**Kick-off: eight-rotor crop-spraying drone**

Spraying contractors and farm co-operatives in our region treat small, steep or wet plots that a tractor can't enter. They want an electric octocopter that two people take out in a van, fly all day and repair in their own shed. We plan to build 60 a year in a small workshop. It is a middle-priced product: cost matters, but a grounded machine in the spraying season costs the customer more.

**Work**
- Payload: 25 kg of spray, emptied in 6 minutes or less.
- Customers stock flat-fan tips that give 0.8 L/min at 3 bar. Use these.
- Hover at full load: 6 minutes, on no more than 6.7 kW.
- Peak thrust: at least 1.8 times the laden weight.
- After losing one motor at full load it must still come down under control.

**Size and mass**
- Flying: at most 3.4 m over the rotor tips, 750 mm high on the ground.
- Packed for the van: at most 1.3 m by 1.0 m in plan, without tools.
- At most 35 kg with batteries and an empty tank, for two people to lift.

**Batteries**
- It must take the packs that customers already own: 51.8 V, 7 Ah, 245 A, 156 x 84 x 65 mm, 1.9 kg each.
- Packs are changed in the field without tools.
- The ground crew must be able to isolate the machine by hand.

**Surroundings**
- Spray mist and wash-down reach every outside surface. Electronics must stay dry.
- Rough ground: it must survive a level landing at three times its laden weight.

**Service**
- An arm, motor or blade must be replaceable with hand tools.

# The design

**What 55 kg asks of eight rotors**

I budget 26.8 kg with batteries. Adding up the pieces gives nearer 30 kg, so I size for 30 + 25 = 55 kg, or 540 N. Each rotor hovers at 67 N. I choose a peak of 147 N a rotor, which gives 8 × 147 / 540 = 2.2 times the weight.

If one motor stops, its opposite could be shut down for balance. Both turned the same way, so the remaining two of that hand would have to match the torque of four others. They would carry 540 / 4 = 135 N each and the four 67 N. That leaves little for control, so the opposite motor is kept running, at about 80 N.

**One ring, or four stacked pairs**

Four arms with rotors above and below would halve the hinges. With the same rotors, though, four shared discs have half the area, and ideal hover power rises by up to √2. Rotors of about 1,350 mm would fit inside 3.4 m and win that back, but they need much more motor torque, and the lower ones would sweep where the nozzles hang.

I take a flat ring: 770 mm rotors on a radius of 1,145 mm. Neighbouring tips pass 876 − 770 = 106 mm apart, and the span is 3,060 mm.

Ideal hover power is 67^1.5 / √(2 × 1.2 × 0.466) = 0.52 kW a rotor. At an assumed 62% overall efficiency eight take 6.7 kW. One pack would last about 3 minutes, and its 245 A falls short of the 448 A that all motors draw at their peak. Two packs in parallel give 725 Wh, 490 A and 6.5 minutes.

**Which way the arms fold**

Folding upward would keep the arms off the ground, but lift would then pull on the latch. The peak moment at the hinge is 147 N × 0.882 m = 130 N m; on a latch 95 mm inboard that is 1.4 kN.

Folding downward reverses this. Lift presses two feet at the arm's inner end onto the hub's bottom plate: 130 / 0.085 = 1.5 kN on solid metal. The latch holds only the weight of the arm, at the lever's short end: about 150 N parked, and 3 × 150 = 450 N in the hardest landing. A sprung slide with a 6° wedge does that and takes up the play. A thumb draws it back 7 mm.

The price is that the end arms hang over 400 mm below the feet, so the machine must be lifted or set on a trestle to fold, and must travel on one. The four side arms stop on the skids at 75°, the end arms on rubber buffers at 90°.

**The load path from rotor to hub**

The arm is a 40 × 1.2 mm tube in 7075. At peak thrust it sees 130 N m / 1,378 mm³ = 94 MPa beside the pivot. At the slot for the leads the moment is lower but the underside is cut away, and stress is about 100 MPa, leaving out the notch at the slot's ends; fatigue there has still to be worked out. The tube's tip rises about 17 mm; a 30 mm tube of the same wall would rise about 42 mm.

The pivot is an 8 mm stainless pin between two 6 mm cheeks of 6061. It carries 1.5 + 0.15 = 1.7 kN in double shear. The feet press about 8 mm from the cheek screws' line, so the 3 mm plate hardly bends there. That plate also bears legs and tank, so it is 7075. The top plate, lid, walls and battery frames are phenolic laminate. Carbon sheet and tube could save mass at more cost.

**Motors and folding blades**

The motor is a bought outrunner kit of 100 rpm/V, which gives 0.095 N m per amp: 2.8 N m at 30 A and 5.3 N m at 56 A. At an estimated 3,100 rpm and 88% motor efficiency, hover needs 0.88 × 837 W / 325 rad/s = 2.3 N m, and peak thrust 147 / 67 times that, 5.0 N m. No gearing is needed.

The shaft runs in two 6901 bearings, preloaded by a wave washer. Thrust passes through a circlip into the lower one. The speed controller sits in the pod under the motor. Air enters through twelve holes in the pod's floor and leaves through eight slots under the bell's crown.

At 4,600 rpm a 70 g blade with its centre of mass near 165 mm pulls about 2.7 kN. A pin held at one end would take that in bending, so a bridge over both blade roots holds the pins' upper ends.

**Six nozzles, one tank, one pump**

Five tips would take 25 / 4.0 = 6.3 minutes. Six give 4.8 L/min and 5.2 minutes. They hang under six of the motor pods. The bought pump gives 5 L/min, only 4% more than the tips take.

The tank hangs under the hub's centre, so the balance shifts little as it empties. Four hollow wells rise through it from below. They break the slosh, and they let the hanger screws reach the roof without entering the liquid.

**Landing at three times the weight**

Each corner takes 3 × 540 / 4 = 405 N. The foot is 208 mm outside the outer clamp, so the 22 × 1.5 mm leg tube sees 84 N m / 464 mm³ = 182 MPa. Twist from the skid's ends raises this to an estimated 200 MPa, against some 275 MPa for 6061-T6. Landing on one skid at the same total load would bend the leg.

**Making 60 machines, 480 arms**

This volume pays for jigs but not for die casting. Plates are routed, with grooves that locate the walls. Hinge parts, mounts and blade fittings are milled from 6061; pins, shafts and motor bases are turned. One cheek serves both sides of every fork, and one battery frame serves above and below. Legs are bent at a single radius. Only the tank gets a mould, for rotational moulding, whose tool is cheap enough. Blades, motor kits, controllers, pump, nozzles, fittings and all electronics but the power board are bought.

**Leads and hoses past a moving hinge**

Each arm has its own 60 A fuse. Its leads leave the hub through a rubber seal, enter the tube by a lined slot near the pivot, and lie in a wave that gives the slack for folding. Hoses run under the tubes, not inside them with the leads. They are free from the hub to a tie at 400 mm from the centre, which keeps them out of the hinge.

The hub is closed by bonded walls, a gasketed lid and a gland. The floor under the power board is sunk and drained.

**Assembly and repair**

Forks, motors, arms and tank are built separately. Forks, board, legs and tank go on the bottom plate. Arms are then pinned and their leads plugged while the hub is open; deck, walls and top plate follow, and rotors and batteries come last. In service the deck lifts out through the lid's opening. An arm comes off at one pin, after its leads and hose are freed.

**Check against the brief**

- Payload 25 kg: the tank's estimated 30 L hold it; lifting it is to be tested with the thrust.
- Emptying: 5.2 minutes if the pump keeps its rated flow with 3 bar at the tips; to be tested.
- Hover power 6.7 kW: to be tested; there is no slack.
- Hover time: missed. Rated capacity gives 6.5 minutes, with no reserve; to be tested. A spraying flight grows lighter and needs less. With flat packs the machine falls, so the flight controller is set to land it with 20% left: 0.8 × 6.5 = 5.2 minutes misses the 6. A third pack would break the power limit; will 5.2 do?
- Thrust: 2.2 times the weight on paper; to be tested on a stand.
- One motor lost: to be tested. With the opposite motor shut down, 135 N of 147 N would be thin. The flight controller is set to keep that motor at about 80 N instead: 80 + 2 × 95 = 2 × 96 + 2 × 39 = 270 N, so no rotor gives over 96 N.
- Span 3,060 mm and height 680 mm: met.
- Packed size: folded by hand, without tools, the machine alone takes about 1.1 × 0.8 m of the 1.3 × 1.0 m allowed. For the whole load this isn't shown yet, as the folded machine can't stand on its skids and needs a trestle in the van. One that locks the skids comes with each machine, for folding and for travel, with straps that tie the blades back along the arms. The end arms then reach 882 + 46 − 521 = 407 mm below the feet, so it holds the skids 450 mm up, and the load in the van stands 450 + 680 = 1,130 mm high. Its frame has still to be designed, to lock without tools, inside 1.3 × 1.0 m and clear of the hanging arms and nozzles.
- Mass: about 30 kg, inside 35 kg but 12% over my budget; to be weighed.
- Level landing: an estimated 200 MPa, and the leg clamps resist twist by friction alone; to be drop-tested, arm latches included.
- Customers' packs: the 156 × 84 × 65 mm fits each cage with 5 mm to spare in length and width and 7 mm in height. The sockets are drawn for 10 mm pins, and the packs' boards must only warn in flight, never cut out. Whether the customers' packs have such plugs and boards must be asked before release.
- Battery change: a strap, a plug and a pull pin, no tools. Met.
- Isolation: met by pulling two plugs on the hub, with the rotors stopped. There is no wired stop button; the radio disarms the motors. The plugs lie inside the ring of blades, so nobody may reach in before the radio has disarmed the motors and the rotors stand still. If the signal is lost on the ground, the flight controller is set to disarm them by itself.
- Mist and wash-down: to be tested. Cooling air draws mist past the speed controllers, so their motor plugs are sealed.
- Repair with hand tools: met for blades and for whole motors, which lift out of the pod after four screws and a plug; a motor's pressed parts need a bench. Arms are to be tested. The pivot pin's flush head gives no grip from outside, so a 4 mm hexagon socket in it holds the pin while its screw is undone.
- Cost: not costed.

You won't find the trestle in the model below yet. It, the missed hover time, the arm tube's fatigue, the open tests and questions and the costing hold up the release.

design.py (build123d, millimetres) builds the pieces and their assembly, and ends with product, the parts list, where each made piece names the folder of its shop programs. Its other words: bodies: what moves as one, the first standing still; joins: how the copies of a body hold; joints: a tree, each at 0 in the pose drawn; stops: copies that meet at the end of a range; springs: their two ends; cables: drawn only; order: each copy with the way it comes from, and how far; show: about six seconds of the product at work; carries: the load of its use; yearly: how many are made in a year; spec: the ratings, loads, sizes and flows of such a product; drives: what moves each axis; tools: tool points with their payload; balances: it walks, flies, swims or balances. Part 1 of 4:

FILE: design.py
"""Eight-rotor folding crop sprayer. The front is -y; arms stand at 22.5 degrees and every 45 after."""

import math
from functools import cache

from build123d import *


UP = (Align.CENTER, Align.CENTER, Align.MIN)
DOWN = (Align.CENTER, Align.CENTER, Align.MAX)
PITCH = {3: 0.5, 4: 0.7, 5: 0.8, 6: 1.0, 8: 1.25}
CLEAR = {3: 3.4, 4: 4.5, 5: 5.5, 6: 6.6}
PUSH_IN_FITTING_TUBE = 8  # tube outside diameter
PUSH_IN_FITTING_D = 9.73  # thread diameter, major
PUSH_IN_FITTING_PITCH = 0.907  # thread pitch
PUSH_IN_FITTING_LT = 6  # thread length
PUSH_IN_FITTING_HEX = 14  # width across flats
PUSH_IN_FITTING_HEX_H = 5  # height of the hexagon
PUSH_IN_FITTING_BODY = 13.8  # body diameter
PUSH_IN_FITTING_H = 18.5  # height of the body over the seat
PUSH_IN_FITTING_COLLAR = 2.5  # height of the release collar over the body
PUSH_IN_FITTING_INSERT = 18.5  # depth that the tube goes in, from the collar's top
PUSH_IN_FITTING_ORIFICE = 6  # narrowest bore
ELBOW_AXIS_H, ELBOW_REACH, ELBOW_BEND = 15, 24, 7.5  # push-in elbow: the tube's axis over the seat, the body's end from the thread's axis, the bend
G18_D, G18_PITCH, G18_CORE = PUSH_IN_FITTING_D, PUSH_IN_FITTING_PITCH, 8.8  # G1/8 port, ISO 228
G38_D, G38_PITCH, G38_L = 16.66, 1.337, 10  # G3/8 port, ISO 228

# Layout
ARMS = [22.5 + 45 * k for k in range(8)]
ROTOR_ANGLES = [117, 162, 29, 62, 123, 159, 20, 67]
ROTOR_WAYS = [-1, 1] * 4  # 1 turns anticlockwise, seen from above
VALVE_ANGLES = {0: 335, 3: 215, 4: 190, 5: 235, 6: 200, 7: 350}  # the arms with nozzles, and where each drip valve points
SPRAY_ARMS = list(VALVE_ANGLES)
SIDE_ARMS, END_ARMS = {0: "Leg-1", 3: "Leg-2", 4: "Leg-2", 7: "Leg-1"}, [1, 2, 5, 6]  # folded, the side arms lie on these skids, and the end arms on rubber buffers
ARM_Z, MOTOR_R, ROTOR_R = 521, 1145, 385

HUB_FLAT, HUB_GAP, PLATE_T, THIN_T = 246, 60, 3, 2
FLOOR_Z, ROOF_Z = ARM_Z - HUB_GAP / 2, ARM_Z + HUB_GAP / 2
UNDER_Z, TOP_Z = FLOOR_Z - PLATE_T, ROOF_Z + PLATE_T
SLOT_W, SLOT_X, NOTCH_X, NOTCH_W, PLATE_CORNER = 47, 148, 245, 61, 2.2
WALL_R, WALL_L, GROOVE_W, TOP_GROOVE_W, GROOVE_DEPTH = 242, 134, 2.3, 3, 1.5  # the walls are bonded into the lower grooves; the upper ones take sealant
WALL_H = HUB_GAP + 2 * GROOVE_DEPTH - 0.4
LID_D, LID_OPENING, LID_SCREW_R = 190, 160, 87
GASKET_T, GASKET_SQUEEZED = 2, 1.4
LID_Z = TOP_Z + GASKET_SQUEEZED
TRAY_R, TRAY_DEPTH, TRAY_BOSS_D, DRAIN_D = 92, 1.5, 14, 3.4  # the floor is sunk and drained under the board
NUT_HOLE, NUT_D, NUT_H, NUT_KNURL = 4.2, 5.6, 1.5, 0.08  # M3 broaching nut
SPACER_D, SPACER_R, SPACER_TAP = 7, 101, 10
MAST_Y, MAST_SCREW = 198, 9
MAST_LEAD_D, GNSS_LEAD_D = 10, 2.5  # the antenna's plug passes the hole, and a slit bush shuts it round the lead
MAST_LEADS = [(14, -MAST_Y - 20), (-22, MAST_Y)]
LEAD_HOLE, LEAD_HOLE_D = (-40, -221), 20.2  # for the gland
GLAND_D, GLAND_THREAD, GLAND_FLATS, GLAND_H = 20, 10, 24, 22  # M20 x 1.5
GLAND_LEADS = [((-1.5, -2), 5), ((3, -2), 2.5), ((0, 5), 2.5)]  # place and size of the pump's supply, its command and the flow meter's lead

# Hinge: x from the hub's centre along the arm, z from the tube's axis
PIVOT_X, PIVOT_D, FORK_W, CHEEK_T = 263, 8, 48, 6
CHEEK_X, EAR_X, EAR_END, EAR_R, EAR_RAMP = 113, 250, 277, 5, 4.2
CHEEK_SCREWS, CHEEK_TAP = [138, 172, 206, 240], 7
CHEEK_SCREW_Y = (FORK_W + CHEEK_T) / 2
POCKET_X, POCKET_H, BAY_W, BAY_H, WEB, POCKET_R = (123, 244), 36, 24, 52, 1.5, 4.2
RECESS_W, RECESS_H, RECESS_Z, RECESS_DEPTH = 17, 17, 20, 3
PIN_HEAD_D, PIN_HEAD_T, PIN_SEAT_D, PIN_HOLE, PIN_PLAY, PIN_TAP = 13, 2, 14, 8.2, 0.04, 12
PIN_KEY, PIN_KEY_DEPTH = 4, 4  # the socket ends 2 mm short of the cheek's inner face, where the pin is sheared
PIN_L = FORK_W + 2 * (CHEEK_T - PIN_HEAD_T)
PIVOT_BUSH_D, PIVOT_BUSH_L, PIVOT_FLANGE_D, PIVOT_FLANGE_T = 10, 3, 15, 1
PRESS = 0.04
TUBE_D, TUBE_WALL = 40, 1.2
TUBE_X, TUBE_SLOT_X, TUBE_SLOT = 166, 228, (28, 17)  # the leads' slot
LINER_T, BUSH_WALL, BUSH_FLANGE, BUSH_L, BUSH_GRIP = 1, 1.5, 1, 5, 0.2  # rubber guards for the leads
LEAD_D, LEAD_Y, SIGNAL_D, SEAL_D, SEAL_GRIP, SEAL_Z, SIGNAL_Z = 4.5, 3, 2.5, 20, 1.6, -18, -12.5  # an arm's leads, and where they leave the bay; an XT60 passes the seal's hole
TIE_X, TIE_Y, TIE_W, TIE_T, TIE_H, TIE_HOLE = 198, 7.5, 3.6, 1.1, 5.6, 4.5  # a tie keeps them on the fork's floor, clear of the tail collar's feet
FOLD_STOP_X, BUFFER_W, BUFFER_NOSE, BUFFER_LIP, BUFFER_GRIP = PIVOT_X - TUBE_D / 2, 30, 10, 3, 8
CLOCK_D, CLOCK_SEAT, CLOCK_HOLE, TAIL_DOWEL_L, POD_DOWEL_L = 4, 3.97, 4.05, 45, 6  # dowels clock the tail collar and the motor mount on the tube, ISO 2338
COLLAR_W, COLLAR_BORE, COLLAR_FILLET, COLLAR_LEAD_IN, SLIT = 45.5, 40.05, 3.2, 0.7, 1.5
LUG_W, LUG_TOP, PINCH_Z = 24, 29.6, 25.2
PIVOT_COLLAR_L, PIVOT_COLLAR_TOP, PIVOT_COLLAR_R, BOSS_L, BOSS_D = 22, 29, 5, 6, 45
TAIL_L, LEDGE_L, LEDGE_Z, FOOT_W = 24, 8, 23, 7
WEDGE = 6  # the slope of the ledge and of the latch's nose: it takes up the play, and locks itself
LATCH_X, LATCH_FRONT, LATCH_NOSE, LATCH_TRAVEL, LATCH_TAKE_UP = 126, 164, 170, 7, 1.5
LATCH_W, LATCH_BOTTOM, LATCH_TOP, RAMP_Z, RAMP_ANGLE = 47.6, 19, 29.5, 24.2, 20
LATCH_POCKET, LATCH_POCKET_Y, LATCH_POCKET_DEPTH = (18, 15, 3.2), 13.5, 8.5  # under the latch
THUMB_X, THUMB_W, THUMB_TOP, THUMB_R = 156, 44, 37, 3
DOWELS, DOWEL_Z, DOWEL_D, DOWEL_SEAT, DOWEL_L, DOWEL_DEPTH, GUIDE_DEPTH = [131, 159], 24, 5, 4.97, 14, 10, 4.3  # ISO 2338, running in PTFE grease
BAR_T, BAR_TAP, BAR_POCKET, BAR_POCKET_Z = 6, 8, (42, 13, POCKET_R), 11.5
SPRING_HOLE, SPRING_SEAT, SPRING_DEPTH = 6.6, 2, 15
SPRING_D, SPRING_WIRE, SPRING_COILS, SPRING_FREE = 6, 0.7, 13, 31
SPRING_L = SPRING_SEAT + LATCH_TRAVEL + SPRING_DEPTH
BAR_SCREW_X = CHEEK_X + BAR_T / 2

# Power unit: x from the motor's axis, z from the tube's axis
POD_D, POD_BOTTOM, POD_TOP, POD_ROUND, POD_WALL = 92, -26, 11, 5, 2.5
SHOULDER_X, NECK_L, NECK_D, NECK_FILLET, CLAMP_GAP = -47, 49, 47, 5.2, 0.5
NECK_END = SHOULDER_X - NECK_L
TUBE_SHORT, POD_DOWEL_X = 1.5, -70  # the tube ends clear of the lead bush
CLAMP_SCREWS, CLAMP_Y, CLAMP_EAR_R, MOUNT_EAR_T, CAP_EAR_T, CAP_FILLET = [-90, -79], 29, 5, 9.5, 6, 3
BLEND_R = 6.2
POD_BORE = POD_D - 2 * POD_WALL
LOBE_R, BASE_SCREW_R, BASE_HEAD_D, BASE_HEAD_DEPTH = 5, 37.5, 6.2, 5.5
STEM_BOSS_TOP, STEM_SCREWS, STEM_TAP = -14, [(0, -9.5), (0, 9.5)], 7
LEAD_WAY_D, LEAD_WAY_Z = 20, -7  # an XT60 passes it
INLET_D, INLET_R, INLET_STEP = 8, 37, 17  # cooling air comes in through the pod's floor, passes the controller, the base and the windings
VENTS, VENT_Z, VENT_H, VENT_R, VENT_CUT_D = 8, 39, 4, 58.5, 40  # and is flung out under the bell's crown
BASE_Z, BASE_T, BASE_HOLE_D, BASE_HOLE_R = 5, 5, LEAD_WAY_D, 29
BEARING_BORE, BEARING_D, BEARING_W, BEARING_INNER, TOWER_BORE = 12, 24, 6, 15.8, 21.5  # 6901
BALL_D, RACE_R, RACE_PLAY = 3.2, (BEARING_BORE + BEARING_D) / 4, 0.05
BEARING_SEAT, JOURNAL_D = BEARING_D - 0.01, BEARING_BORE - 0.01  # K7; and g5, so that the shaft slides in
TOWER_D, TOWER_SHOULDER_D, TOWER_TOP = 30, 34, 42.7
STATOR_D, STATOR_Z, STATOR_H, STATOR_YOKE_D, STATOR_SLOTS, COIL_END = 81, 17, 20, 54, 36, 4
RING_D, RING_WALL, RING_Z, RING_H, MAGNETS, AIR_GAP = 89.3, 1.4, 16, 22, 42, 0.35
BELL_Z, BELL_TOP, BELL_INSIDE, BELL_FLAT_D, BELL_CROWN, BELL_BORE, BELL_STEP_D = 12, 48, 43.5, 56, 2, 89.4, 87
SHAFT_END, SHAFT_HEAD_D, SHAFT_HEAD_T, CLIP_D, CLIP_SLOT, CLIP_T = 2, 16, 2, 11.5, 1.1, 1  # DIN 471
BELL_HUB_D, BELL_HUB_TOP = 18, 54
SHAFT_BORE, SHAFT_BORE_DEPTH = 7, 42
WAVE_D, WAVE_BORE, WAVE_T = 18, 12.2, 0.2  # 1.7 high when free, it takes up the play and preloads both bearings against the tower's shoulders
ESC_D, ESC_HOLE, ESC_H, ESC_SOCKET, ESC_SOCKET_AT = 62, 28, 14, (16, 14, 8), (-21, 5)
BLADE_X, ROOT_W, ROOT_T, ROOT_L, BLADE_WASHER_D, WASHER_T = 36, 22, 8, 14, 20, 1
BLADE_PIN_D, BLADE_PIN_PLAY, BLADE_PIN_HEAD, BLADE_PIN_SEAT, BLADE_PIN_TAP = 8, 0.03, (12, 1.5), (12.5, 1.7), 9.5
DISC_D, DISC_BORE, DISC_T, DISC_H, DISC_SEAT = 16, 8.2, 0.4, 0.65, (BLADE_WASHER_D + 0.4, 0.55)  # DIN 2093 C, 0.9 high when free: 130 N; its seat clears the washer
HOLDER_W, HOLDER_T, HOLDER_BLOCK, HOLDER_CORNER, HOLDER_WALL, HOLDER_FLOOR = 24, 6, 47, 3, 2.5, 3
HOLDER_SCREW, HOLDER_EAR_R, HOLDER_EAR_T, BRIDGE_T, BRIDGE_SOCKET = (10, 17), 4.5, 3, 5, 3
HOLDER_H = HOLDER_T + ROOT_T + 2 * WASHER_T + DISC_H - DISC_SEAT[1]
BLADE_Z = BELL_TOP + HOLDER_T + WASHER_T + ROOT_T / 2
# Blade stations: radius, leading edge, trailing edge, thickness, pitch angle, rise, fullness
BLADE = [(48, 10.5, -10.5, 7.6, 0, 0, 4), (58, 11, -12, 7.4, 4, 0, 3), (72, 14, -19, 7, 11, 0, 2.3), (90, 17, -30, 6.6, 17, 1, 2),
         (110, 20, -37, 6.2, 19, 2, 2), (140, 22, -37, 5.6, 17, 3, 2), (190, 21, -32, 4.8, 14, 4, 2), (250, 18, -25, 4, 11, 5, 2),
         (310, 14, -17, 3.2, 9, 6, 2), (355, 11, -12, 2.6, 8, 7, 2), (377, 9, -10, 2.2, 7, 7, 2), (ROTOR_R - 0.1, 6, -6, 1.6, 7, 7, 2)]

# Nozzle, under the pod
STEM_D, STEM_L, STEM_TIP_D, STEM_ROOT_D, STEM_TAPER, STEM_FLAT, STEM_PORT_Z, STEM_BORE = 26, 20, 11, 12.6, 12, 10, -10, 6
HOSE_D, SUCTION_D, DROP_WALL, DROP_SEAT, DROP_GAP = PUSH_IN_FITTING_TUBE, 12, 2, 10, 20
FITTING_H, FITTING_COLLAR, FITTING_INSERT, FITTING_THREAD = PUSH_IN_FITTING_H, PUSH_IN_FITTING_COLLAR, PUSH_IN_FITTING_INSERT, PUSH_IN_FITTING_LT
STEM_TIP_Z = POD_BOTTOM - STEM_L - STEM_TAPER
NOZZLE_Z = STEM_TIP_Z - DROP_GAP - FITTING_H - FITTING_COLLAR
DROP_L = DROP_SEAT + DROP_GAP + FITTING_INSERT
NOZZLE_L, VALVE_Z, NOZZLE_SPIGOT = 42, -20, (17, 9)
STRAPS, STRAP_W, STRAP_T = [689, 967], 34, 1.2
ARM_STRAP_X, STRAP_TAIL, HOSE_TIE_X = 317, 20, 400  # the hose is free from the hub to its tie, and so stays out of the fold
HOSE_Z = -(TUBE_D + HOSE_D) / 2 - 0.2
HOSE_LEAN, HOSE_SIDES = 30, {0: -1, 3: 1, 4: -1, 5: -1, 6: 1, 7: 1}  # it passes beside the hinge and, on a side arm, beside the place where the folded tube meets the skid

# Landing gear
LEG_D, LEG_WALL, LEG_BEND, LEG_Y, LEG_DROP = 22, 1.5, 90, 185, 15
LEG_START, KNEE_X, SKID_X, SKID_Y = 4, 222, 336, 450
LEG_PATH = [(LEG_START, -LEG_Y, UNDER_Z - LEG_DROP), (KNEE_X, -LEG_Y, UNDER_Z - LEG_DROP), (SKID_X, -SKID_Y, LEG_D / 2),
            (SKID_X, SKID_Y, LEG_D / 2), (KNEE_X, LEG_Y, UNDER_Z - LEG_DROP), (LEG_START, LEG_Y, UNDER_Z - LEG_DROP)]
LEG_CLAMPS = [(sx * x, sy * LEG_Y) for sy in (-1, 1) for sx in (-1, 1) for x in (22, 128)]
LEG_CLAMP_W, LEG_CLAMP_T, LEG_CLAMP_SCREW, LEG_CAP_D, LEG_CAP_EAR = 42, 12, 16.5, 29, 9  # saddle and cap

# Tank and pump. The tank is rotation-moulded; four wells rise from its floor, which break the slosh and by which it hangs
TANK_X, TANK_Y, TANK_BOTTOM, TANK_TOP, TANK_WAIST, TANK_WALL, TANK_ROUND = 192, 205, 215, 450, 330, 3, 20
TANK_FACE, TANK_SWEEP, TANK_LEAN, TANK_SHOULDER = 105, 16, 3, 18
FILLER_Y, FILLER_W, FILLER_BOTTOM, FILLER_TOP, NECK_TOP, FILLER_NECK_D = 292, 124, 270, 440, 460, 68
SUMP_D, SUMP_H, OUTLET_D, OUTLET_L, BEAD_R, BEAD_H, BEAD_L = 110, 22, 42, 18, 40, 6, 300
SUMP_Z, SUMP_FLAT_D, NECK_FLANGE, NECK_STEP = TANK_BOTTOM - SUMP_H, 60, 3, 8
OUTLET_Z = SUMP_Z - OUTLET_L
TANK_OPENINGS = [((0, FILLER_Y, FILLER_TOP), (0, 0, -1), FILLER_NECK_D - NECK_STEP), ((0, 0, SUMP_Z), (0, 0, 1), OUTLET_D - NECK_STEP)]
HANGER_R, HANGER_HOLE = 120, 11
HANGERS = [(HANGER_R, 0), (0, HANGER_R), (-HANGER_R, 0), (0, -HANGER_R)]
WELL_FOOT, WELL_HEAD, WELL_TOP, WELL_ROUND, WELL_FLARE = (111, 94, 36), (HANGER_R, 44, 26), TANK_TOP - 18, 3, 6  # each end's distance from the centre, length and width
PAD_D, PAD_T, PAD_BOSS_D, PAD_H, PAD_TAP = 44, 3, 18, 13, 11  # for the pump; welded on, so that no screw passes the tank's wall
HANGER_D, HANGER_FOOT_D, HANGER_FOOT_T, HANGER_SPIGOT_D, HANGER_TAP = 12, 18, 3, 10, 12
HANGER_WASHER = (6.4, 18, 1.6)  # ISO 7093 M6
HANGER_L, HANGER_SHOULDER = UNDER_Z - WELL_TOP, UNDER_Z - TANK_TOP
PUMP_X, PUMP_Y, PUMP_Z, PUMP_W, PUMP_H, PUMP_FLANGE_T = 106, -160, 122, 96, 70, 7
PUMP_MOTOR_D, PUMP_MOTOR_L, PUMP_HEAD_D, PUMP_HEAD_L, PUMP_SCREW, PUMP_PORT_Z = 58, 72, 56, 20, (38, 22), -18
BRACKET_T, BRACKET_R, BRACKET_W, BRACKET_L, BRACKET_WAIST, BRACKET_HOLE = 3, 3, 80, 88, 10, 60
BRACKET_SCREWS = [(sx * 27, y) for y in (30, 76) for sx in (-1, 1)]
BRACKET_Z = TANK_BOTTOM - PAD_H
PUMP_PADS = [(PUMP_X + x, PUMP_Y + y) for x, y in BRACKET_SCREWS]
TEE_AT, STRAINER_PORT, METER_L = (-50, -211, 240), (0, -36, -18), 60
STRAINER_FLANGE, SEALED_PLUG_D = (38, 2), 14
METER_AT = (0, STRAINER_PORT[1] - METER_L / 2, OUTLET_Z + STRAINER_PORT[2])
MANIFOLD_X, MANIFOLD, MANIFOLD_SCREW, MANIFOLD_PORT = 172, (24, 60, 15), 10, 20

# Battery cages
CAGE_X, CAGE_END, CAGE_W, CAGE_CORNER, TONGUE_X, TONGUE_W = 270, 368, 178, 8, 229, 84
CAGE_SCREW, CAGE_DROP, POST_D = (235, 28), 6, 7
CAGE_Z = UNDER_Z - CAGE_DROP
POST_L = TOP_Z - CAGE_Z  # the pack has 5 mm to spare in length and width, and 7 in height, which a foam pad takes up
CAGE_POSTS = [(x, sy * y) for x, y in ((282, 84), (357, 84), (268, 34)) for sy in (-1, 1)]  # four guide the pack; two stop it
CAGE_WINDOWS = [(345, 0, 24, 148), (292, 0, 22, 74), (292, 62, 22, 20), (292, -62, 22, 20), (257, 0, 28, 50)]  # x, y, length, width
PACK_X, PACK, PACK_STRAP_W, PACK_STRAP_T, PACK_PAD = 318, (84, 156, 65), 28, 1.5, (24, 140, 10)
CAGE_PIN_X, CAGE_PIN_D, CAGE_PIN_HOLE, PULL_RING = 363, 5, 5.2, (22, 1.5)  # with the pin drawn, the pack slides out between the arms
SOCKET_X, SOCKET_FLANGE, SOCKET_BODY, SOCKET_SCREW, PLUG = 216, (20, 72, 3), (16, 38, 16), 28, (18, 40, 17)
PLUG_NOSE, PLUG_KEY, PLUG_PINS, BATTERY_LEAD_D = (13, 35, 12), 3, 9, 8.5  # minus lies at the keyed end; 6 AWG

# Electronics
VOLTS, HOVER_AMPS, MOTOR_PEAK_AMPS = 51.8, 130, 56
BOARD_R, BOARD_T, BOARD_HOLE, BOARD_LIFT, STACK, DECK_LIFT, DECK = 72, 2.6, 3.2, 6, 30, 20, (92, 140)
BOARD_Z = FLOOR_Z + BOARD_LIFT
DECK_Z = BOARD_Z + BOARD_T + DECK_LIFT
STACK_AT = [(sx * STACK, sy * STACK) for sx in (-1, 1) for sy in (-1, 1)]
XT60, XT60_R, XT60_PLUG_L = (16, 15.5, 8), 58, 14  # length, width, height; where its pins stand
XT60_PINS, XT60_PIN_HOLE, BATTERY_PAD_HOLE = 7.2, 2.7, 5.6
BOARD_SOCKETS = [(a, 0) for a in ARMS] + [(270, -3)]  # bearing, offset: the arms', then the pump's
BATTERY_PAD, MODULE_PAD, MODULE_BEARING = (60, 7), (66, 2.4), 315  # out from the centre, and aside
CONTROLLER, MODULE, RECEIVER, MODULE_Y = (73, 46, 18), (53, 34, 14), (51, 38, 13), 48
CAMERA, CAMERA_PLATE, CAMERA_PLATE_SCREW, CAMERA_SCREW, CAMERA_LEAD_D, LAMP_X = (103, 32, 28), (130, 56), (59, 21), 25, 10, 33
AERIAL_OUT, AERIAL_H, SMA_D, SMA_HOLE = 24, 90, 6.35, 6.5  # SMA, 1/4-36
MAST_H, GNSS_D, GNSS_H, GNSS_RING_D = 111, 64, 15, 42


def polar(r, angle):
    return r * math.cos(math.radians(angle)), r * math.sin(math.radians(angle))


def turned(point, angle):
    (a, b), (c, d) = polar(point[0], angle), polar(point[1], angle + 90)
    return a + c, b + d


def mirrored(x, y):
    return [(sx * x, sy * y) for sx in (-1, 1) for sy in (-1, 1)]


def drilled_depth(d, depth):
    return depth + 3 * PITCH[d]


def tapped_hole(at, along, d, depth):
    """A blind thread, and the tap drill's hole below it."""
    with Locations(Plane(origin=at, z_dir=along)):
        Cylinder(d / 2, depth, align=UP, mode=Mode.SUBTRACT)
        Cylinder(round(d - PITCH[d], 1) / 2, drilled_depth(d, depth), align=UP, mode=Mode.SUBTRACT)


def plain_hole(at, along, d, depth):
    with Locations(Plane(origin=at, z_dir=along)):
        Cylinder(d / 2, depth, align=UP, mode=Mode.SUBTRACT)


def post(at, along, d, length):
    with Locations(Plane(origin=at, z_dir=along)):
        Cylinder(d / 2, length, align=UP)


def near(sketch, points):
    """The sketch's corners that lie nearest the points."""
    return [min(sketch.vertices(), key=lambda v: math.dist((v.X, v.Y), p)) for p in points]


def half_section(points):
    """A turned piece's half section, from (radius, z)."""
    with BuildSketch(Plane.XZ) as section:
        Polygon(*points, align=None)
    return section.sketch


# ---------------------------------------------------------------- hub

FORK_HOLES = [turned((x, s * CHEEK_SCREW_Y), a) for a in ARMS for s in (-1, 1) for x in CHEEK_SCREWS]
INNER_SPACERS, CAGE_SPACERS = [polar(SPACER_R, 45 * k) for k in range(8)], mirrored(*CAGE_SCREW)
SPACERS = INNER_SPACERS + CAGE_SPACERS
LID_SCREWS = [polar(LID_SCREW_R, a) for a in ARMS]
MAST_SCREWS = [(x, s * MAST_Y + y) for s in (-1, 1) for x, y in mirrored(MAST_SCREW, MAST_SCREW)]
SOCKET_SCREWS = mirrored(SOCKET_X, SOCKET_SCREW)
MANIFOLD_SCREWS = mirrored(MANIFOLD_X, MANIFOLD_SCREW)
LEG_SCREWS = [(x, y + s * LEG_CLAMP_SCREW) for x, y in LEG_CLAMPS for s in (-1, 1)]
TOP_NUTS = LID_SCREWS + MAST_SCREWS + SOCKET_SCREWS
TIE_HOLES = [turned((TIE_X, s * TIE_Y), a) for a in ARMS for s in (-1, 1)]
TOP_HOLES = [(CLEAR[3], FORK_HOLES + SPACERS), (NUT_HOLE, TOP_NUTS), (MAST_LEAD_D, MAST_LEADS)]
BOTTOM_HOLES = [(CLEAR[3], FORK_HOLES + SPACERS + STACK_AT + MANIFOLD_SCREWS), (DRAIN_D, [(0, 0)]), (CLEAR[4], LEG_SCREWS), (TIE_HOLE, TIE_HOLES),
                (CLEAR[6], HANGERS), (LEAD_HOLE_D, [LEAD_HOLE])]
BOTTOM_SLOT = (FOLD_STOP_X - BUFFER_NOSE, BUFFER_W + 3 * PLATE_CORNER)
GROOVE_L = WALL_L + 10  # it runs out in the notches, and the forks' cheeks shut the wall in


def hub_outline(slot_x, slot_w, holes):
    """The octagon, notched at each corner for the fork's ears and slotted in to slot_x."""
    with BuildSketch() as outline:
        RegularPolygon(HUB_FLAT, 8, major_radius=False, rotation=ARMS[0])
        with PolarLocations(NOTCH_X, 8, ARMS[0]):
            Rectangle(HUB_GAP, NOTCH_W, align=(Align.MIN, Align.CENTER), mode=Mode.SUBTRACT)
        fillet(near(outline, [turned((NOTCH_X, s * NOTCH_W / 2), a) for a in ARMS for s in (-1, 1)]), PLATE_CORNER)
        with PolarLocations(slot_x, 8, ARMS[0]):
            RectangleRounded(HUB_FLAT, slot_w, PLATE_CORNER, align=(Align.MIN, Align.CENTER), mode=Mode.SUBTRACT)
        for d, places in holes:
            with Locations(places):
                Circle(d / 2, mode=Mode.SUBTRACT)
    return outline.sketch


def wall_grooves(z, width):
    with BuildSketch(Plane.XY.offset(z)) as grooves:
        with PolarLocations(WALL_R, 8):
            SlotOverall(GROOVE_L, width, rotation=90)
    return grooves.sketch


def floor_tray():
    with BuildSketch() as tray:
        Circle(TRAY_R)
        with Locations(STACK_AT):
            Circle(TRAY_BOSS_D / 2, mode=Mode.SUBTRACT)
    return tray.sketch


@cache
def make_top_plate():
    with BuildPart() as plate:
        extrude(hub_outline(SLOT_X, SLOT_W, TOP_HOLES), PLATE_T)
        with BuildSketch():
            Circle(LID_OPENING / 2)
            with Locations((SOCKET_X, 0), (-SOCKET_X, 0)):
                RectangleRounded(SOCKET_BODY[0] + 1, SOCKET_BODY[1] + 1, PLATE_CORNER)
        extrude(amount=PLATE_T, mode=Mode.SUBTRACT)
        extrude(wall_grooves(0, TOP_GROOVE_W), GROOVE_DEPTH, mode=Mode.SUBTRACT)
    return plate.part


@cache
def make_bottom_plate():
    with BuildPart() as plate:
        extrude(hub_outline(*BOTTOM_SLOT, BOTTOM_HOLES), PLATE_T)
        extrude(wall_grooves(PLATE_T - GROOVE_DEPTH, GROOVE_W), GROOVE_DEPTH, mode=Mode.SUBTRACT)
        extrude(Pos(0, 0, PLATE_T - TRAY_DEPTH) * floor_tray(), TRAY_DEPTH, mode=Mode.SUBTRACT)
    return plate.part


@cache
def make_hub_lid():
    with BuildPart() as lid:
        Cylinder(LID_D / 2, THIN_T, align=UP)
        with Locations(LID_SCREWS):
            Hole(CLEAR[3] / 2)
    return lid.part


@cache
def make_lid_gasket():
    with BuildPart() as gasket:
        Cylinder(LID_D / 2 - 1, GASKET_T, align=UP)
        Hole(LID_OPENING / 2 + 1)
        with Locations(LID_SCREWS):
            Hole(CLEAR[3] / 2)
    return gasket.part


CAMERA_SCREWS = [(-CAMERA_SCREW, 0), (CAMERA_SCREW, 0)]
FRONT_WALL_HOLES = {NUT_HOLE: mirrored(*CAMERA_PLATE_SCREW), CAMERA_LEAD_D: [(0, 0), *CAMERA_SCREWS]}
CAMERA_PLATE_HOLES = {CLEAR[3]: mirrored(*CAMERA_PLATE_SCREW) + CAMERA_SCREWS, CAMERA_LEAD_D: [(0, 0)]}


def panel(size, corner, holes):
    with BuildPart() as sheet:
        with BuildSketch():
            RectangleRounded(*size, corner)
            for d, places in holes.items():
                with Locations(places):
                    Circle(d / 2, mode=Mode.SUBTRACT)
        extrude(amount=THIN_T)
    return sheet.part


@cache
def make_hub_wall():
    return panel((WALL_L, WALL_H), 1, {})


@cache
def make_aerial_wall():
    return panel((WALL_L, WALL_H), 1, {SMA_HOLE: [(0, 0)]})


@cache
def make_front_wall():
    return panel((WALL_L, WALL_H), 1, FRONT_WALL_HOLES)


@cache
def make_camera_plate():
    return panel(CAMERA_PLATE, 5, CAMERA_PLATE_HOLES)


@cache
def make_deck():
    return panel(DECK, 14, {CLEAR[3]: STACK_AT})


CAGE_HOLES = CAGE_POSTS + [(CAGE_SCREW[0], s * CAGE_SCREW[1]) for s in (-1, 1)]


@cache
def make_cage_frame():
    with BuildPart() as frame:
        with BuildSketch() as outline:
            with Locations((CAGE_X, 0)):
                RectangleRounded(CAGE_END - CAGE_X, CAGE_W, CAGE_CORNER, align=(Align.MIN, Align.CENTER))
            with Locations((TONGUE_X, 0)):
                RectangleRounded(PACK_X - TONGUE_X, TONGUE_W, CAGE_CORNER / 2, align=(Align.MIN, Align.CENTER))
            fillet(near(outline, [(CAGE_X, s * TONGUE_W / 2) for s in (-1, 1)]), CAGE_CORNER)
            for x, y, length, width in CAGE_WINDOWS:
                with Locations((x, y)):
                    RectangleRounded(length, width, 3, mode=Mode.SUBTRACT)
            with Locations(CAGE_HOLES):
                Circle(CLEAR[3] / 2, mode=Mode.SUBTRACT)
            with Locations((CAGE_PIN_X, 0)):
                Circle(CAGE_PIN_HOLE / 2, mode=Mode.SUBTRACT)
        extrude(amount=PLATE_T)
    return frame.part


def pillar(d, length):
    with BuildPart() as rod:
        Cylinder(d / 2, length, align=UP)
        chamfer(rod.edges().filter_by(GeomType.CIRCLE), 0.3)
        tapped_hole((0, 0, 0), (0, 0, 1), 3, SPACER_TAP)
        tapped_hole((0, 0, length), (0, 0, -1), 3, SPACER_TAP)
    return rod.part


@cache
def make_hub_spacer():
    return pillar(SPACER_D, HUB_GAP)


@cache
def make_cage_post():
    return pillar(POST_D, POST_L)


@cache
def make_cage_pin():
    """Its sprung ball catches under the lower frame; it is drawn by its ring."""
    grip, (ring_d, wire) = POST_L + 2 * PLATE_T, PULL_RING
    with BuildPart() as pin:
        Cylinder(CAGE_PIN_D / 2, grip + 6, align=DOWN)
        Cylinder(CAGE_PIN_D - 1, 2, align=UP)
        Cylinder(CAGE_PIN_D / 2, 7, align=UP)
        chamfer(pin.edges().group_by(Axis.Z)[0] + pin.edges().group_by(Axis.Z)[-1], 0.6)
        with Locations((0, CAGE_PIN_D / 2 - 0.7, -grip - 1.2)):
            Sphere(1.2)
        with Locations((0, (wire - ring_d) / 2, 4)):
            Torus((ring_d - wire) / 2, wire / 2)
    return pin.part


# ---------------------------------------------------------------- hinge

GUIDE_W = DOWEL_D + 0.2
GUIDE_L = LATCH_TRAVEL + LATCH_TAKE_UP + GUIDE_W + 0.4
GUIDES = [(x + LATCH_TAKE_UP + DOWEL_D / 2 - GUIDE_L / 2, s * DOWEL_Z) for x in DOWELS for s in (-1, 1)]


def ledge_z(x):
    return LEDGE_Z + (x - TUBE_X) * math.tan(math.radians(WEDGE))


def ramp_x(z):
    return LATCH_NOSE - (z - RAMP_Z) * math.tan(math.radians(RAMP_ANGLE))


def cheek_outline():
    low, high = HUB_GAP / 2, HUB_GAP / 2 + PLATE_T
    side = [(CHEEK_X, low), (EAR_X - PLATE_T, low), (EAR_X, high), (EAR_END, high)]
    with BuildSketch() as outline:
        Polygon(*[(x, -y) for x, y in side], *side[::-1], align=None)
        fillet(near(outline, [(EAR_END, high), (EAR_END, -high)]), EAR_R)
        fillet(near(outline, [(EAR_X - PLATE_T, low), (EAR_X - PLATE_T, -low)]), EAR_RAMP)
    return outline.sketch


def cheek_pocket():
    with BuildSketch() as pocket:
        with Locations((sum(POCKET_X) / 2, 0)):
            RectangleRounded(POCKET_X[1] - POCKET_X[0], POCKET_H, POCKET_R)
        with Locations([((a + b) / 2, 0) for a, b in zip(CHEEK_SCREWS[1:], CHEEK_SCREWS[2:])]):
            RectangleRounded(BAY_W, BAY_H, POCKET_R)
    return pocket.sketch


@cache
def make_fork_cheek():
    """Lies flat, its outer face up; the same piece serves both sides of a fork."""
    with BuildPart() as cheek:
        extrude(cheek_outline(), CHEEK_T)
        extrude(Pos(0, 0, WEB) * cheek_pocket(), CHEEK_T, mode=Mode.SUBTRACT)
        with BuildSketch(Plane.XY.offset(CHEEK_T)):
            with Locations((PIVOT_X, RECESS_Z), (PIVOT_X, -RECESS_Z)):
                RectangleRounded(RECESS_W, RECESS_H, POCKET_R)
        extrude(amount=-RECESS_DEPTH, mode=Mode.SUBTRACT)
        with Locations((BAR_SCREW_X, 0)):
            Hole(CLEAR[3] / 2)
        with BuildSketch():  # the latch's guides
            with Locations(GUIDES):
                SlotOverall(GUIDE_L, GUIDE_W)
        extrude(amount=GUIDE_DEPTH, mode=Mode.SUBTRACT)
        with Locations((PIVOT_X, 0, CHEEK_T)):
            CounterBoreHole(PIN_HOLE / 2, PIN_SEAT_D / 2, PIN_HEAD_T)
        plain_hole((PIVOT_X, 0, 0), (0, 0, 1), PIVOT_BUSH_D, PIVOT_BUSH_L)
        for x in CHEEK_SCREWS:
            for s in (-1, 1):
                tapped_hole((x, s * HUB_GAP / 2, CHEEK_T / 2), (0, -s, 0), 3, CHEEK_TAP)
    return cheek.part


@cache
def make_pivot_bush():
    with BuildPart() as bush:
        Cylinder((PIVOT_BUSH_D + PRESS) / 2, PIVOT_BUSH_L, align=UP)
        Cylinder(PIVOT_FLANGE_D / 2, PIVOT_FLANGE_T, align=DOWN)
        Hole((PIVOT_D + PIN_PLAY) / 2)
    return bush.part


@cache
def make_spring_bar():
    """It seats the latch's spring and, bedded in sealant, shuts the bay off from the fork."""
    front = CHEEK_X + BAR_T
    with BuildPart() as bar:
        with Locations((BAR_SCREW_X, 0, 0)):
            Box(BAR_T, FORK_W, HUB_GAP)
        with BuildSketch(Plane.YZ.offset(front)):
            with Locations((0, BAR_POCKET_Z)):
                RectangleRounded(*BAR_POCKET)
        extrude(amount=WEB - BAR_T, mode=Mode.SUBTRACT)
        plain_hole((front, 0, DOWEL_Z), (-1, 0, 0), SPRING_HOLE, SPRING_SEAT)
        plain_hole((front, 0, SEAL_Z), (-1, 0, 0), SEAL_D, BAR_T)
        for s in (-1, 1):
            tapped_hole((BAR_SCREW_X, s * FORK_W / 2, 0), (0, -s, 0), 3, BAR_TAP)
    return bar.part


@cache
def make_lead_seal():
    with BuildPart() as seal:
        post((CHEEK_X, 0, SEAL_Z), (1, 0, 0), SEAL_D + SEAL_GRIP, BAR_T)
        post((CHEEK_X, 0, SEAL_Z), (-1, 0, 0), SEAL_D + 2 * BUSH_WALL, BUSH_FLANGE)
        for y, z, d in ((-LEAD_Y, SEAL_Z, LEAD_D), (LEAD_Y, SEAL_Z, LEAD_D), (0, SIGNAL_Z, SIGNAL_D)):
            plain_hole((CHEEK_X - BUSH_FLANGE, y, z), (1, 0, 0), d, BAR_T + BUSH_FLANGE)
    return seal.part


@cache
def make_lead_tie():
    """It passes through the bottom plate, whose top is z = 0."""
    with BuildPart() as tie:
        with BuildSketch(Plane.YZ):
            with Locations((0, (TIE_H - PLATE_T) / 2)):
                RectangleRounded(2 * TIE_Y + TIE_T, TIE_H + PLATE_T + 2 * TIE_T, TIE_T)
                Rectangle(2 * TIE_Y - TIE_T, TIE_H + PLATE_T, mode=Mode.SUBTRACT)
        extrude(amount=TIE_W / 2, both=True)
        with Locations((0, TIE_Y, 0)):
            Box(TIE_W + 2, TIE_W + 1, TIE_W + 1, align=(Align.CENTER, Align.MIN, Align.MIN))
    return tie.part


@cache
def make_fold_buffer():
    """It is pushed over the bottom plate's edge, whose middle is the origin."""
    with BuildPart() as buffer:
        with BuildSketch(Plane.XZ) as section:
            with Locations(((BUFFER_NOSE - BUFFER_GRIP) / 2, 0)):
                Rectangle(BUFFER_NOSE + BUFFER_GRIP, PLATE_T + 2 * BUFFER_LIP)
            fillet(section.vertices().group_by(Axis.X)[-1], BUFFER_LIP / 2)
            Rectangle(BUFFER_GRIP, PLATE_T, align=(Align.MAX, Align.CENTER), mode=Mode.SUBTRACT)
        extrude(amount=BUFFER_W / 2, both=True)
    return buffer.part


LATCH_POCKETS = [(sum(DOWELS) / 2, s * LATCH_POCKET_Y) for s in (-1, 1)]


def latch_head():
    with BuildSketch() as head:
        with Locations((THUMB_X, 0)):
            Rectangle(LATCH_NOSE - THUMB_X, THUMB_W, align=(Align.MIN, Align.CENTER))
        fillet(head.vertices().group_by(Axis.X)[0], THUMB_R)
    return head.sketch


@cache
def make_latch():
    """The tail collar's feet cam it back by the ramp on its head, and so does the thumb."""
    with BuildPart() as latch:
        with BuildSketch(Plane.XZ):
            Polygon((LATCH_X, LATCH_BOTTOM), (LATCH_FRONT, LATCH_BOTTOM), (LATCH_FRONT, ledge_z(LATCH_FRONT)), (LATCH_NOSE, ledge_z(LATCH_NOSE)),
                    (LATCH_NOSE, LATCH_TOP), (LATCH_X, LATCH_TOP), align=None)
        extrude(amount=LATCH_W / 2, both=True)
        extrude(Pos(0, 0, LATCH_TOP) * latch_head(), THUMB_TOP - LATCH_TOP)
        with BuildSketch(Plane.XZ):
            Polygon((LATCH_NOSE, RAMP_Z), (LATCH_NOSE, THUMB_TOP), (ramp_x(THUMB_TOP), THUMB_TOP), align=None)
        extrude(amount=LATCH_W / 2, both=True, mode=Mode.SUBTRACT)
        with BuildSketch(Plane.XY.offset(LATCH_BOTTOM)):
            with Locations(LATCH_POCKETS):
                RectangleRounded(*LATCH_POCKET)
        extrude(amount=LATCH_POCKET_DEPTH, mode=Mode.SUBTRACT)
        plain_hole((LATCH_X, 0, DOWEL_Z), (1, 0, 0), SPRING_HOLE, SPRING_DEPTH)
        for x in DOWELS:
            for s in (-1, 1):
                plain_hole((x, s * LATCH_W / 2, DOWEL_Z), (0, -s, 0), DOWEL_SEAT, DOWEL_DEPTH)
    return latch.part


@cache
def make_latch_spring():
    with BuildPart() as spring:
        Cylinder(SPRING_D / 2, SPRING_L, align=UP)
        Hole(SPRING_D / 2 - SPRING_WIRE)
    return spring.part


def collar_ring(lugs):
    """A collar's section: the ring, and the pinch lugs above it (1) or below it (-1), blended in."""
    with BuildSketch() as ring:
        Circle(COLLAR_W / 2)
        with Locations((0, lugs * LUG_TOP / 2)):
            Rectangle(LUG_W, LUG_TOP)
        fillet(near(ring, [(s * LUG_W / 2, lugs * TUBE_D / 2) for s in (-1, 1)]), COLLAR_FILLET)
        fillet(near(ring, [(s * LUG_W / 2, lugs * LUG_TOP) for s in (-1, 1)]), 1)
    return ring.sketch


def pivot_collar_section():
    with BuildSketch() as section:
        add(collar_ring(-1))
        Rectangle(COLLAR_W, PIVOT_COLLAR_TOP, align=(Align.CENTER, Align.MIN))
        fillet(section.vertices().group_by(Axis.Y)[-1], PIVOT_COLLAR_R)
    return section.sketch


def tail_collar_section():
    with BuildSketch() as section:
        add(collar_ring(1))
        Rectangle(COLLAR_W, HUB_GAP / 2, align=(Align.CENTER, Align.MAX))
        with Locations((0, -COLLAR_W / 2)):
            RectangleRounded(COLLAR_W - 2 * FOOT_W, HUB_GAP, COLLAR_FILLET, align=(Align.CENTER, Align.MAX), mode=Mode.SUBTRACT)  # the leads pass between the feet
    return section.sketch


def pinch(x, side):
    """The slit and the M4 screw hole across it."""
    with Locations((x, 0, side * PINCH_Z)):
        Box(HUB_GAP, SLIT, TUBE_D / 2, mode=Mode.SUBTRACT)
    plain_hole((x, 0, side * PINCH_Z), (0, 1, 0), CLEAR[4], LUG_W / 2)
    plain_hole((x, 0, side * PINCH_Z), (0, -1, 0), 4, LUG_W / 2)


@cache
def make_pivot_collar():
    with BuildPart() as collar:
        extrude(Plane.YZ * pivot_collar_section(), PIVOT_COLLAR_L / 2, both=True)
        chamfer(collar.edges().group_by(Axis.X)[0], COLLAR_LEAD_IN)
        post((PIVOT_COLLAR_L / 2, 0, 0), (1, 0, 0), BOSS_D, BOSS_L)
        plain_hole((-PIVOT_COLLAR_L / 2, 0, 0), (1, 0, 0), COLLAR_BORE, PIVOT_COLLAR_L + BOSS_L)
        plain_hole((0, -COLLAR_W / 2, 0), (0, 1, 0), PIVOT_D, COLLAR_W)
        pinch(0, -1)
    return collar.part


TAIL_PINCH_X = (TAIL_L + LEDGE_L) / 2


@cache
def make_tail_collar():
    with BuildPart() as collar:
        extrude(Plane.YZ * tail_collar_section(), TAIL_L)
        with BuildSketch(Plane.XZ):  # the latch's ledge
            Polygon((0, LEDGE_Z), (LEDGE_L, ledge_z(TUBE_X + LEDGE_L)), (LEDGE_L, LUG_TOP), (0, LUG_TOP), align=None)
        extrude(amount=COLLAR_W / 2, both=True, mode=Mode.SUBTRACT)
        plain_hole((0, 0, 0), (1, 0, 0), COLLAR_BORE, TAIL_L)
        plain_hole((TAIL_PINCH_X, -COLLAR_W / 2, 0), (0, 1, 0), CLOCK_SEAT, COLLAR_W)
        pinch(TAIL_PINCH_X, 1)
    return collar.part


PIN_PROFILE = [(PIVOT_D / 2 - PIN_PLAY / 2 - 0.5, -PIN_L), ((PIVOT_D - PIN_PLAY) / 2, 0.5 - PIN_L), ((PIVOT_D - PIN_PLAY) / 2, 0),
               (PIN_HEAD_D / 2, 0), (PIN_HEAD_D / 2, PIN_HEAD_T - 0.5), (PIN_HEAD_D / 2 - 0.5, PIN_HEAD_T)]


@cache
def make_pivot_pin():
    with BuildPart() as pin:
        revolve(half_section([(0, -PIN_L), *PIN_PROFILE, (0, PIN_HEAD_T)]), Axis.Z)
        tapped_hole((0, 0, -PIN_L), (0, 0, 1), 5, PIN_TAP)
        with BuildSketch(Plane.XY.offset(PIN_HEAD_T)):  # a key holds the pin while its screw is turned
            RegularPolygon(PIN_KEY / 2, 6, major_radius=False)
        extrude(amount=-PIN_KEY_DEPTH, mode=Mode.SUBTRACT)
    return pin.part


TUBE_END = MOTOR_R + SHOULDER_X - TUBE_SHORT


@cache
def make_arm_tube():
    with BuildPart() as tube:
        with BuildSketch(Plane.YZ.offset(TUBE_X)):
            Circle(TUBE_D / 2)
            Circle(TUBE_D / 2 - TUBE_WALL, mode=Mode.SUBTRACT)
        extrude(amount=TUBE_END - TUBE_X)
        plain_hole((PIVOT_X, -TUBE_D, 0), (0, 1, 0), PIVOT_D + 0.1, 2 * TUBE_D)
        plain_hole((TUBE_X + TAIL_PINCH_X, -TUBE_D, 0), (0, 1, 0), CLOCK_HOLE, 2 * TUBE_D)
        plain_hole((MOTOR_R + POD_DOWEL_X, 0, 0), (0, 0, -1), CLOCK_HOLE, TUBE_D)
        with BuildSketch():
            with Locations((TUBE_SLOT_X, 0)):
                SlotOverall(*TUBE_SLOT)
        extrude(amount=-TUBE_D, mode=Mode.SUBTRACT)
    return tube.part


@cache
def make_slot_liner():
    with BuildPart() as liner:
        with BuildSketch():
            SlotOverall(*TUBE_SLOT)
            SlotOverall(*(size - 2 * LINER_T for size in TUBE_SLOT), mode=Mode.SUBTRACT)
        extrude(amount=-TUBE_D)
        with BuildSketch(Plane.YZ):
            Circle(TUBE_D / 2 + LINER_T)
            Circle(TUBE_D / 2 - TUBE_WALL - LINER_T, mode=Mode.SUBTRACT)
        extrude(amount=TUBE_SLOT[0], both=True, mode=Mode.INTERSECT)
    return liner.part


def rubber_bush(hole, bore):
    """Its flange lies on z = 0."""
    with BuildPart() as bush:
        Cylinder((hole + BUSH_GRIP) / 2, BUSH_L, align=DOWN)
        Cylinder(hole / 2 + BUSH_WALL, BUSH_FLANGE, align=UP)
        Hole(bore / 2)
    return bush.part


@cache
def make_lead_bush():
    return rubber_bush(LEAD_WAY_D, LEAD_WAY_D - 2 * BUSH_WALL)


@cache
def make_mast_bush():
    return rubber_bush(MAST_LEAD_D, GNSS_LEAD_D)


# ---------------------------------------------------------------- power unit

BASE_SCREWS = [polar(BASE_SCREW_R, 45 + 90 * k) for k in range(4)]
BASE_HOLES = [polar(BASE_HOLE_R, 90 * k) for k in range(4)]
INLETS = [polar(INLET_R, 90 * k + s * INLET_STEP) for k in range(4) for s in (-1, 0, 1)]
CLAMP_HOLES = [(x, s * CLAMP_Y) for x in CLAMP_SCREWS for s in (-1, 1)]
CLAMP_W = 2 * (CLAMP_Y + CLAMP_EAR_R)
FLANK_ANGLE = math.degrees(math.atan2(NECK_D / 2, -SHOULDER_X) + math.acos(POD_D / 2 / math.hypot(SHOULDER_X, NECK_D / 2)))


def neck_plan():
    """The tube clamp from above, with its screw ears."""
    ear_to = CLAMP_SCREWS[1] + CLAMP_EAR_R + 1
    with BuildSketch() as plan:
        with Locations((NECK_END, 0)):
            Rectangle(NECK_L, NECK_D, align=(Align.MIN, Align.CENTER))
            Rectangle(ear_to - NECK_END, CLAMP_W, align=(Align.MIN, Align.CENTER))
        fillet(near(plan, [(ear_to, s * NECK_D / 2) for s in (-1, 1)]), BLEND_R)
        fillet(near(plan, [(x, s * CLAMP_W / 2) for x in (NECK_END, ear_to) for s in (-1, 1)]), 4)
    return plan.sketch


def pod_plan():
    """A drop whose flanks run from the round pod toward the tube."""
    x, y = polar(POD_D / 2, 180 - FLANK_ANGLE)
    with BuildSketch() as plan:
        Circle(POD_D / 2)
        Polygon((x, -y), (x, y), (-POD_D / 2 / math.cos(math.radians(FLANK_ANGLE)), 0), align=None)
    return plan.sketch


def pod_cavity():
    """The controller's room, between the four screw lobes."""
    blend = LOBE_R + 0.2
    reach, apart = POD_BORE / 2 - blend, LOBE_R + blend
    spread = math.degrees(math.acos((reach**2 + BASE_SCREW_R**2 - apart**2) / (2 * reach * BASE_SCREW_R)))
    with BuildSketch() as room:
        Circle(POD_BORE / 2)
        for k, lobe in enumerate(BASE_SCREWS):
            ways = [45 + 90 * k + s * spread for s in (-1, 1)]
            Polygon(lobe, polar(reach, ways[0]), polar(POD_D, ways[0]), polar(POD_D, ways[1]), polar(reach, ways[1]), align=None, mode=Mode.SUBTRACT)
            with Locations([polar(reach, way) for way in ways]):
                Circle(blend)
            with Locations(lobe):
                Circle(LOBE_R, mode=Mode.SUBTRACT)
    return room.sketch


def neck_section(side, ear, blend):
    """Half of the tube clamp, seen along the tube: the upper (1) or the lower (-1)."""
    with BuildSketch() as section:
        Circle(NECK_D / 2)
        Rectangle(CLAMP_W + 2, 2 * ear)
        fillet([v for v in section.vertices() if abs(v.X) < NECK_D / 2 and abs(v.Y) > 1], blend)
        with Locations((0, side * (CLAMP_GAP - NECK_D / 2))):
            Rectangle(2 * CLAMP_W, NECK_D, mode=Mode.SUBTRACT)
        Circle(TUBE_D / 2, mode=Mode.SUBTRACT)
    return section.sketch

@cache
def make_motor_mount():
    with BuildPart() as neck:
        extrude(Plane.YZ.offset(NECK_END) * neck_section(-1, MOUNT_EAR_T, NECK_FILLET), NECK_L)
        extrude(neck_plan(), POD_BOTTOM, mode=Mode.INTERSECT)
    with BuildPart() as mount:
        extrude(Pos(0, 0, POD_BOTTOM) * pod_plan(), POD_TOP - POD_BOTTOM)
        fillet(mount.edges().group_by(Axis.Z)[0], POD_ROUND)
        split(bisect_by=Plane.YZ.offset(SHOULDER_X))
        add(neck.part)
        extrude(Pos(0, 0, POD_BOTTOM + POD_WALL) * pod_cavity(), POD_D, mode=Mode.SUBTRACT)
        plain_hole((0, 0, BASE_Z), (0, 0, 1), POD_BORE, POD_TOP)  # the motor base's pilot
        post((0, 0, POD_BOTTOM), (0, 0, 1), STEM_D, STEM_BOSS_TOP - POD_BOTTOM)
        for x, y in STEM_SCREWS:
            tapped_hole((x, y, POD_BOTTOM), (0, 0, 1), 3, STEM_TAP)
        for x, y in INLETS:
            plain_hole((x, y, POD_BOTTOM), (0, 0, 1), INLET_D, POD_WALL)
        plain_hole((POD_DOWEL_X, 0, 0), (0, 0, -1), CLOCK_SEAT, NECK_D)
        plain_hole((SHOULDER_X, 0, LEAD_WAY_Z), (1, 0, 0), LEAD_WAY_D, 3 * POD_WALL)
        with Locations(Plane(origin=(0, 0, POD_BOTTOM), z_dir=(0, 0, -1))), Locations(BASE_SCREWS):
            CounterBoreHole(CLEAR[3] / 2, BASE_HEAD_D / 2, BASE_HEAD_DEPTH)
        for x, y in CLAMP_HOLES:
            plain_hole((x, y, 0), (0, 0, -1), 4, NECK_D)
    return mount.part


@cache
def make_mount_cap():
    with BuildPart() as cap:
        extrude(Plane.YZ.offset(NECK_END) * neck_section(1, CAP_EAR_T, CAP_FILLET), NECK_L)
        extrude(neck_plan(), NECK_D, mode=Mode.INTERSECT)
        with Locations(CLAMP_HOLES):
            Hole(CLEAR[4] / 2)
    return cap.part


BASE_D = POD_BORE - 0.1
BASE_OUTSIDE = [(BASE_D / 2 - 0.4, BASE_Z), (BASE_D / 2, BASE_Z + 0.4), (BASE_D / 2, BASE_Z + BASE_T), (TOWER_SHOULDER_D / 2, BASE_Z + BASE_T),
                (TOWER_SHOULDER_D / 2, STATOR_Z), ((TOWER_D + PRESS) / 2, STATOR_Z), ((TOWER_D + PRESS) / 2, TOWER_TOP - 1), (TOWER_D / 2 - 0.5, TOWER_TOP)]
BASE_INSIDE = [(BEARING_SEAT / 2 + 0.4, TOWER_TOP), (BEARING_SEAT / 2, TOWER_TOP - 0.4), (BEARING_SEAT / 2, TOWER_TOP - BEARING_W), (TOWER_BORE / 2, TOWER_TOP - BEARING_W),
               (TOWER_BORE / 2, BASE_Z + BEARING_W), (BEARING_SEAT / 2, BASE_Z + BEARING_W), (BEARING_SEAT / 2, BASE_Z + 0.4), (BEARING_SEAT / 2 + 0.4, BASE_Z)]


@cache
def make_motor_base():
    with BuildPart() as base:
        revolve(half_section(BASE_OUTSIDE + BASE_INSIDE), Axis.Z)
        with Locations(BASE_HOLES):
            Hole(BASE_HOLE_D / 2)
        with Locations(BASE_SCREWS):
            Hole(3 / 2)
    return base.part


HOLDER_SCREWS = mirrored(*HOLDER_SCREW)
BELL_OUTSIDE = [(POD_D / 2, BELL_Z), (POD_D / 2, BELL_TOP - BELL_CROWN - 0.8), (POD_D / 2 - 0.8, BELL_TOP - BELL_CROWN), (BELL_FLAT_D / 2, BELL_TOP),
                (BELL_HUB_D / 2, BELL_TOP), (BELL_HUB_D / 2, BELL_HUB_TOP - 0.4), (BELL_HUB_D / 2 - 0.4, BELL_HUB_TOP)]
BELL_HOLLOW = [(BELL_STEP_D / 2, BELL_INSIDE), (BELL_STEP_D / 2, RING_Z + RING_H), (BELL_BORE / 2, RING_Z + RING_H), (BELL_BORE / 2, BELL_Z + 0.4), (BELL_BORE / 2 + 0.4, BELL_Z)]


@cache
def make_motor_bell():
    """It is balanced with its shaft and magnets."""
    with BuildPart() as bell:
        revolve(half_section([*BELL_OUTSIDE, (BEARING_BORE / 2, BELL_HUB_TOP), (BEARING_BORE / 2, BELL_INSIDE), *BELL_HOLLOW]), Axis.Z)
        with Locations((0, 0, VENT_Z)), PolarLocations(VENT_R, VENTS):
            Cylinder(VENT_CUT_D / 2, VENT_H, align=UP, mode=Mode.SUBTRACT)
        with Locations(HOLDER_SCREWS):
            Hole(3 / 2)
    return bell.part


SHAFT_TOP = BELL_HUB_TOP + SHAFT_HEAD_T
SHAFT_PROFILE = [(JOURNAL_D / 2 - 0.4, SHAFT_END), (JOURNAL_D / 2, SHAFT_END + 0.4), (JOURNAL_D / 2, BELL_INSIDE - 0.4), ((BEARING_BORE + PRESS) / 2, BELL_INSIDE),
                 ((BEARING_BORE + PRESS) / 2, BELL_HUB_TOP), (SHAFT_HEAD_D / 2, BELL_HUB_TOP), (SHAFT_HEAD_D / 2, SHAFT_TOP - 0.4), (SHAFT_HEAD_D / 2 - 0.4, SHAFT_TOP)]


@cache
def make_motor_shaft():
    with BuildPart() as shaft:
        revolve(half_section([(0, SHAFT_END), *SHAFT_PROFILE, (0, SHAFT_TOP)]), Axis.Z)
        with BuildSketch(Plane.XY.offset(BASE_Z)):
            Circle(BEARING_BORE)
            Circle(CLIP_D / 2, mode=Mode.SUBTRACT)
        extrude(amount=-CLIP_SLOT, mode=Mode.SUBTRACT)
        plain_hole((0, 0, SHAFT_END), (0, 0, 1), SHAFT_BORE, SHAFT_BORE_DEPTH)
    return shaft.part


def holder_plan():
    x, y = HOLDER_SCREW
    with BuildSketch() as plan:
        SlotCenterToCenter(2 * BLADE_X, HOLDER_W)
        RectangleRounded(2 * (x + HOLDER_EAR_R), 2 * (y + HOLDER_EAR_R), HOLDER_EAR_R)
        fillet(near(plan, mirrored(x + HOLDER_EAR_R, HOLDER_W / 2)), HOLDER_EAR_R)
    return plan.sketch


BLADE_PIVOTS = [(BLADE_X, 0), (-BLADE_X, 0)]
HOLDER_POCKET = (HOLDER_BLOCK - 2 * HOLDER_WALL, HOLDER_W - 2 * HOLDER_WALL, POCKET_R)
HOLDER_PILOT = BELL_HUB_D + 0.1


@cache
def make_blade_holder():
    with BuildPart() as holder:
        extrude(holder_plan(), HOLDER_EAR_T)
        with BuildSketch():
            SlotCenterToCenter(2 * BLADE_X, HOLDER_W)
        extrude(amount=HOLDER_T)
        with BuildSketch():
            RectangleRounded(HOLDER_BLOCK, HOLDER_W, HOLDER_CORNER)
        extrude(amount=HOLDER_H)
        with BuildSketch(Plane.XY.offset(HOLDER_FLOOR)):
            RectangleRounded(*HOLDER_POCKET)
        extrude(amount=HOLDER_H, mode=Mode.SUBTRACT)
        Hole(HOLDER_PILOT / 2)
        with Locations(Plane(origin=(0, 0, 0), z_dir=(0, 0, -1), x_dir=(1, 0, 0))), Locations(BLADE_PIVOTS):
            CounterBoreHole(BLADE_PIN_D / 2, BLADE_PIN_SEAT[0] / 2, BLADE_PIN_SEAT[1])
        with Locations(HOLDER_SCREWS):
            Hole(CLEAR[3] / 2)
    return holder.part


@cache
def make_blade_bridge():
    """It is screwed down on the ends of both pins, which so stand in double shear."""
    with BuildPart() as bridge:
        with BuildSketch():
            SlotCenterToCenter(2 * BLADE_X, ROOT_W)
            with Locations(BLADE_PIVOTS):
                Circle(CLEAR[5] / 2, mode=Mode.SUBTRACT)
        extrude(amount=BRIDGE_T)
        for x, y in BLADE_PIVOTS:
            plain_hole((x, y, 0), (0, 0, 1), BLADE_PIN_D, BRIDGE_SOCKET)
            plain_hole((x, y, 0), (0, 0, 1), *DISC_SEAT)
    return bridge.part


BLADE_PIN_TOP, BLADE_PIN_NECK = HOLDER_H + BRIDGE_SOCKET, BLADE_PIN_SEAT[1]
BLADE_PIN_END, BLADE_PIN_R = BLADE_PIN_NECK - BLADE_PIN_HEAD[1], (BLADE_PIN_D - BLADE_PIN_PLAY) / 2
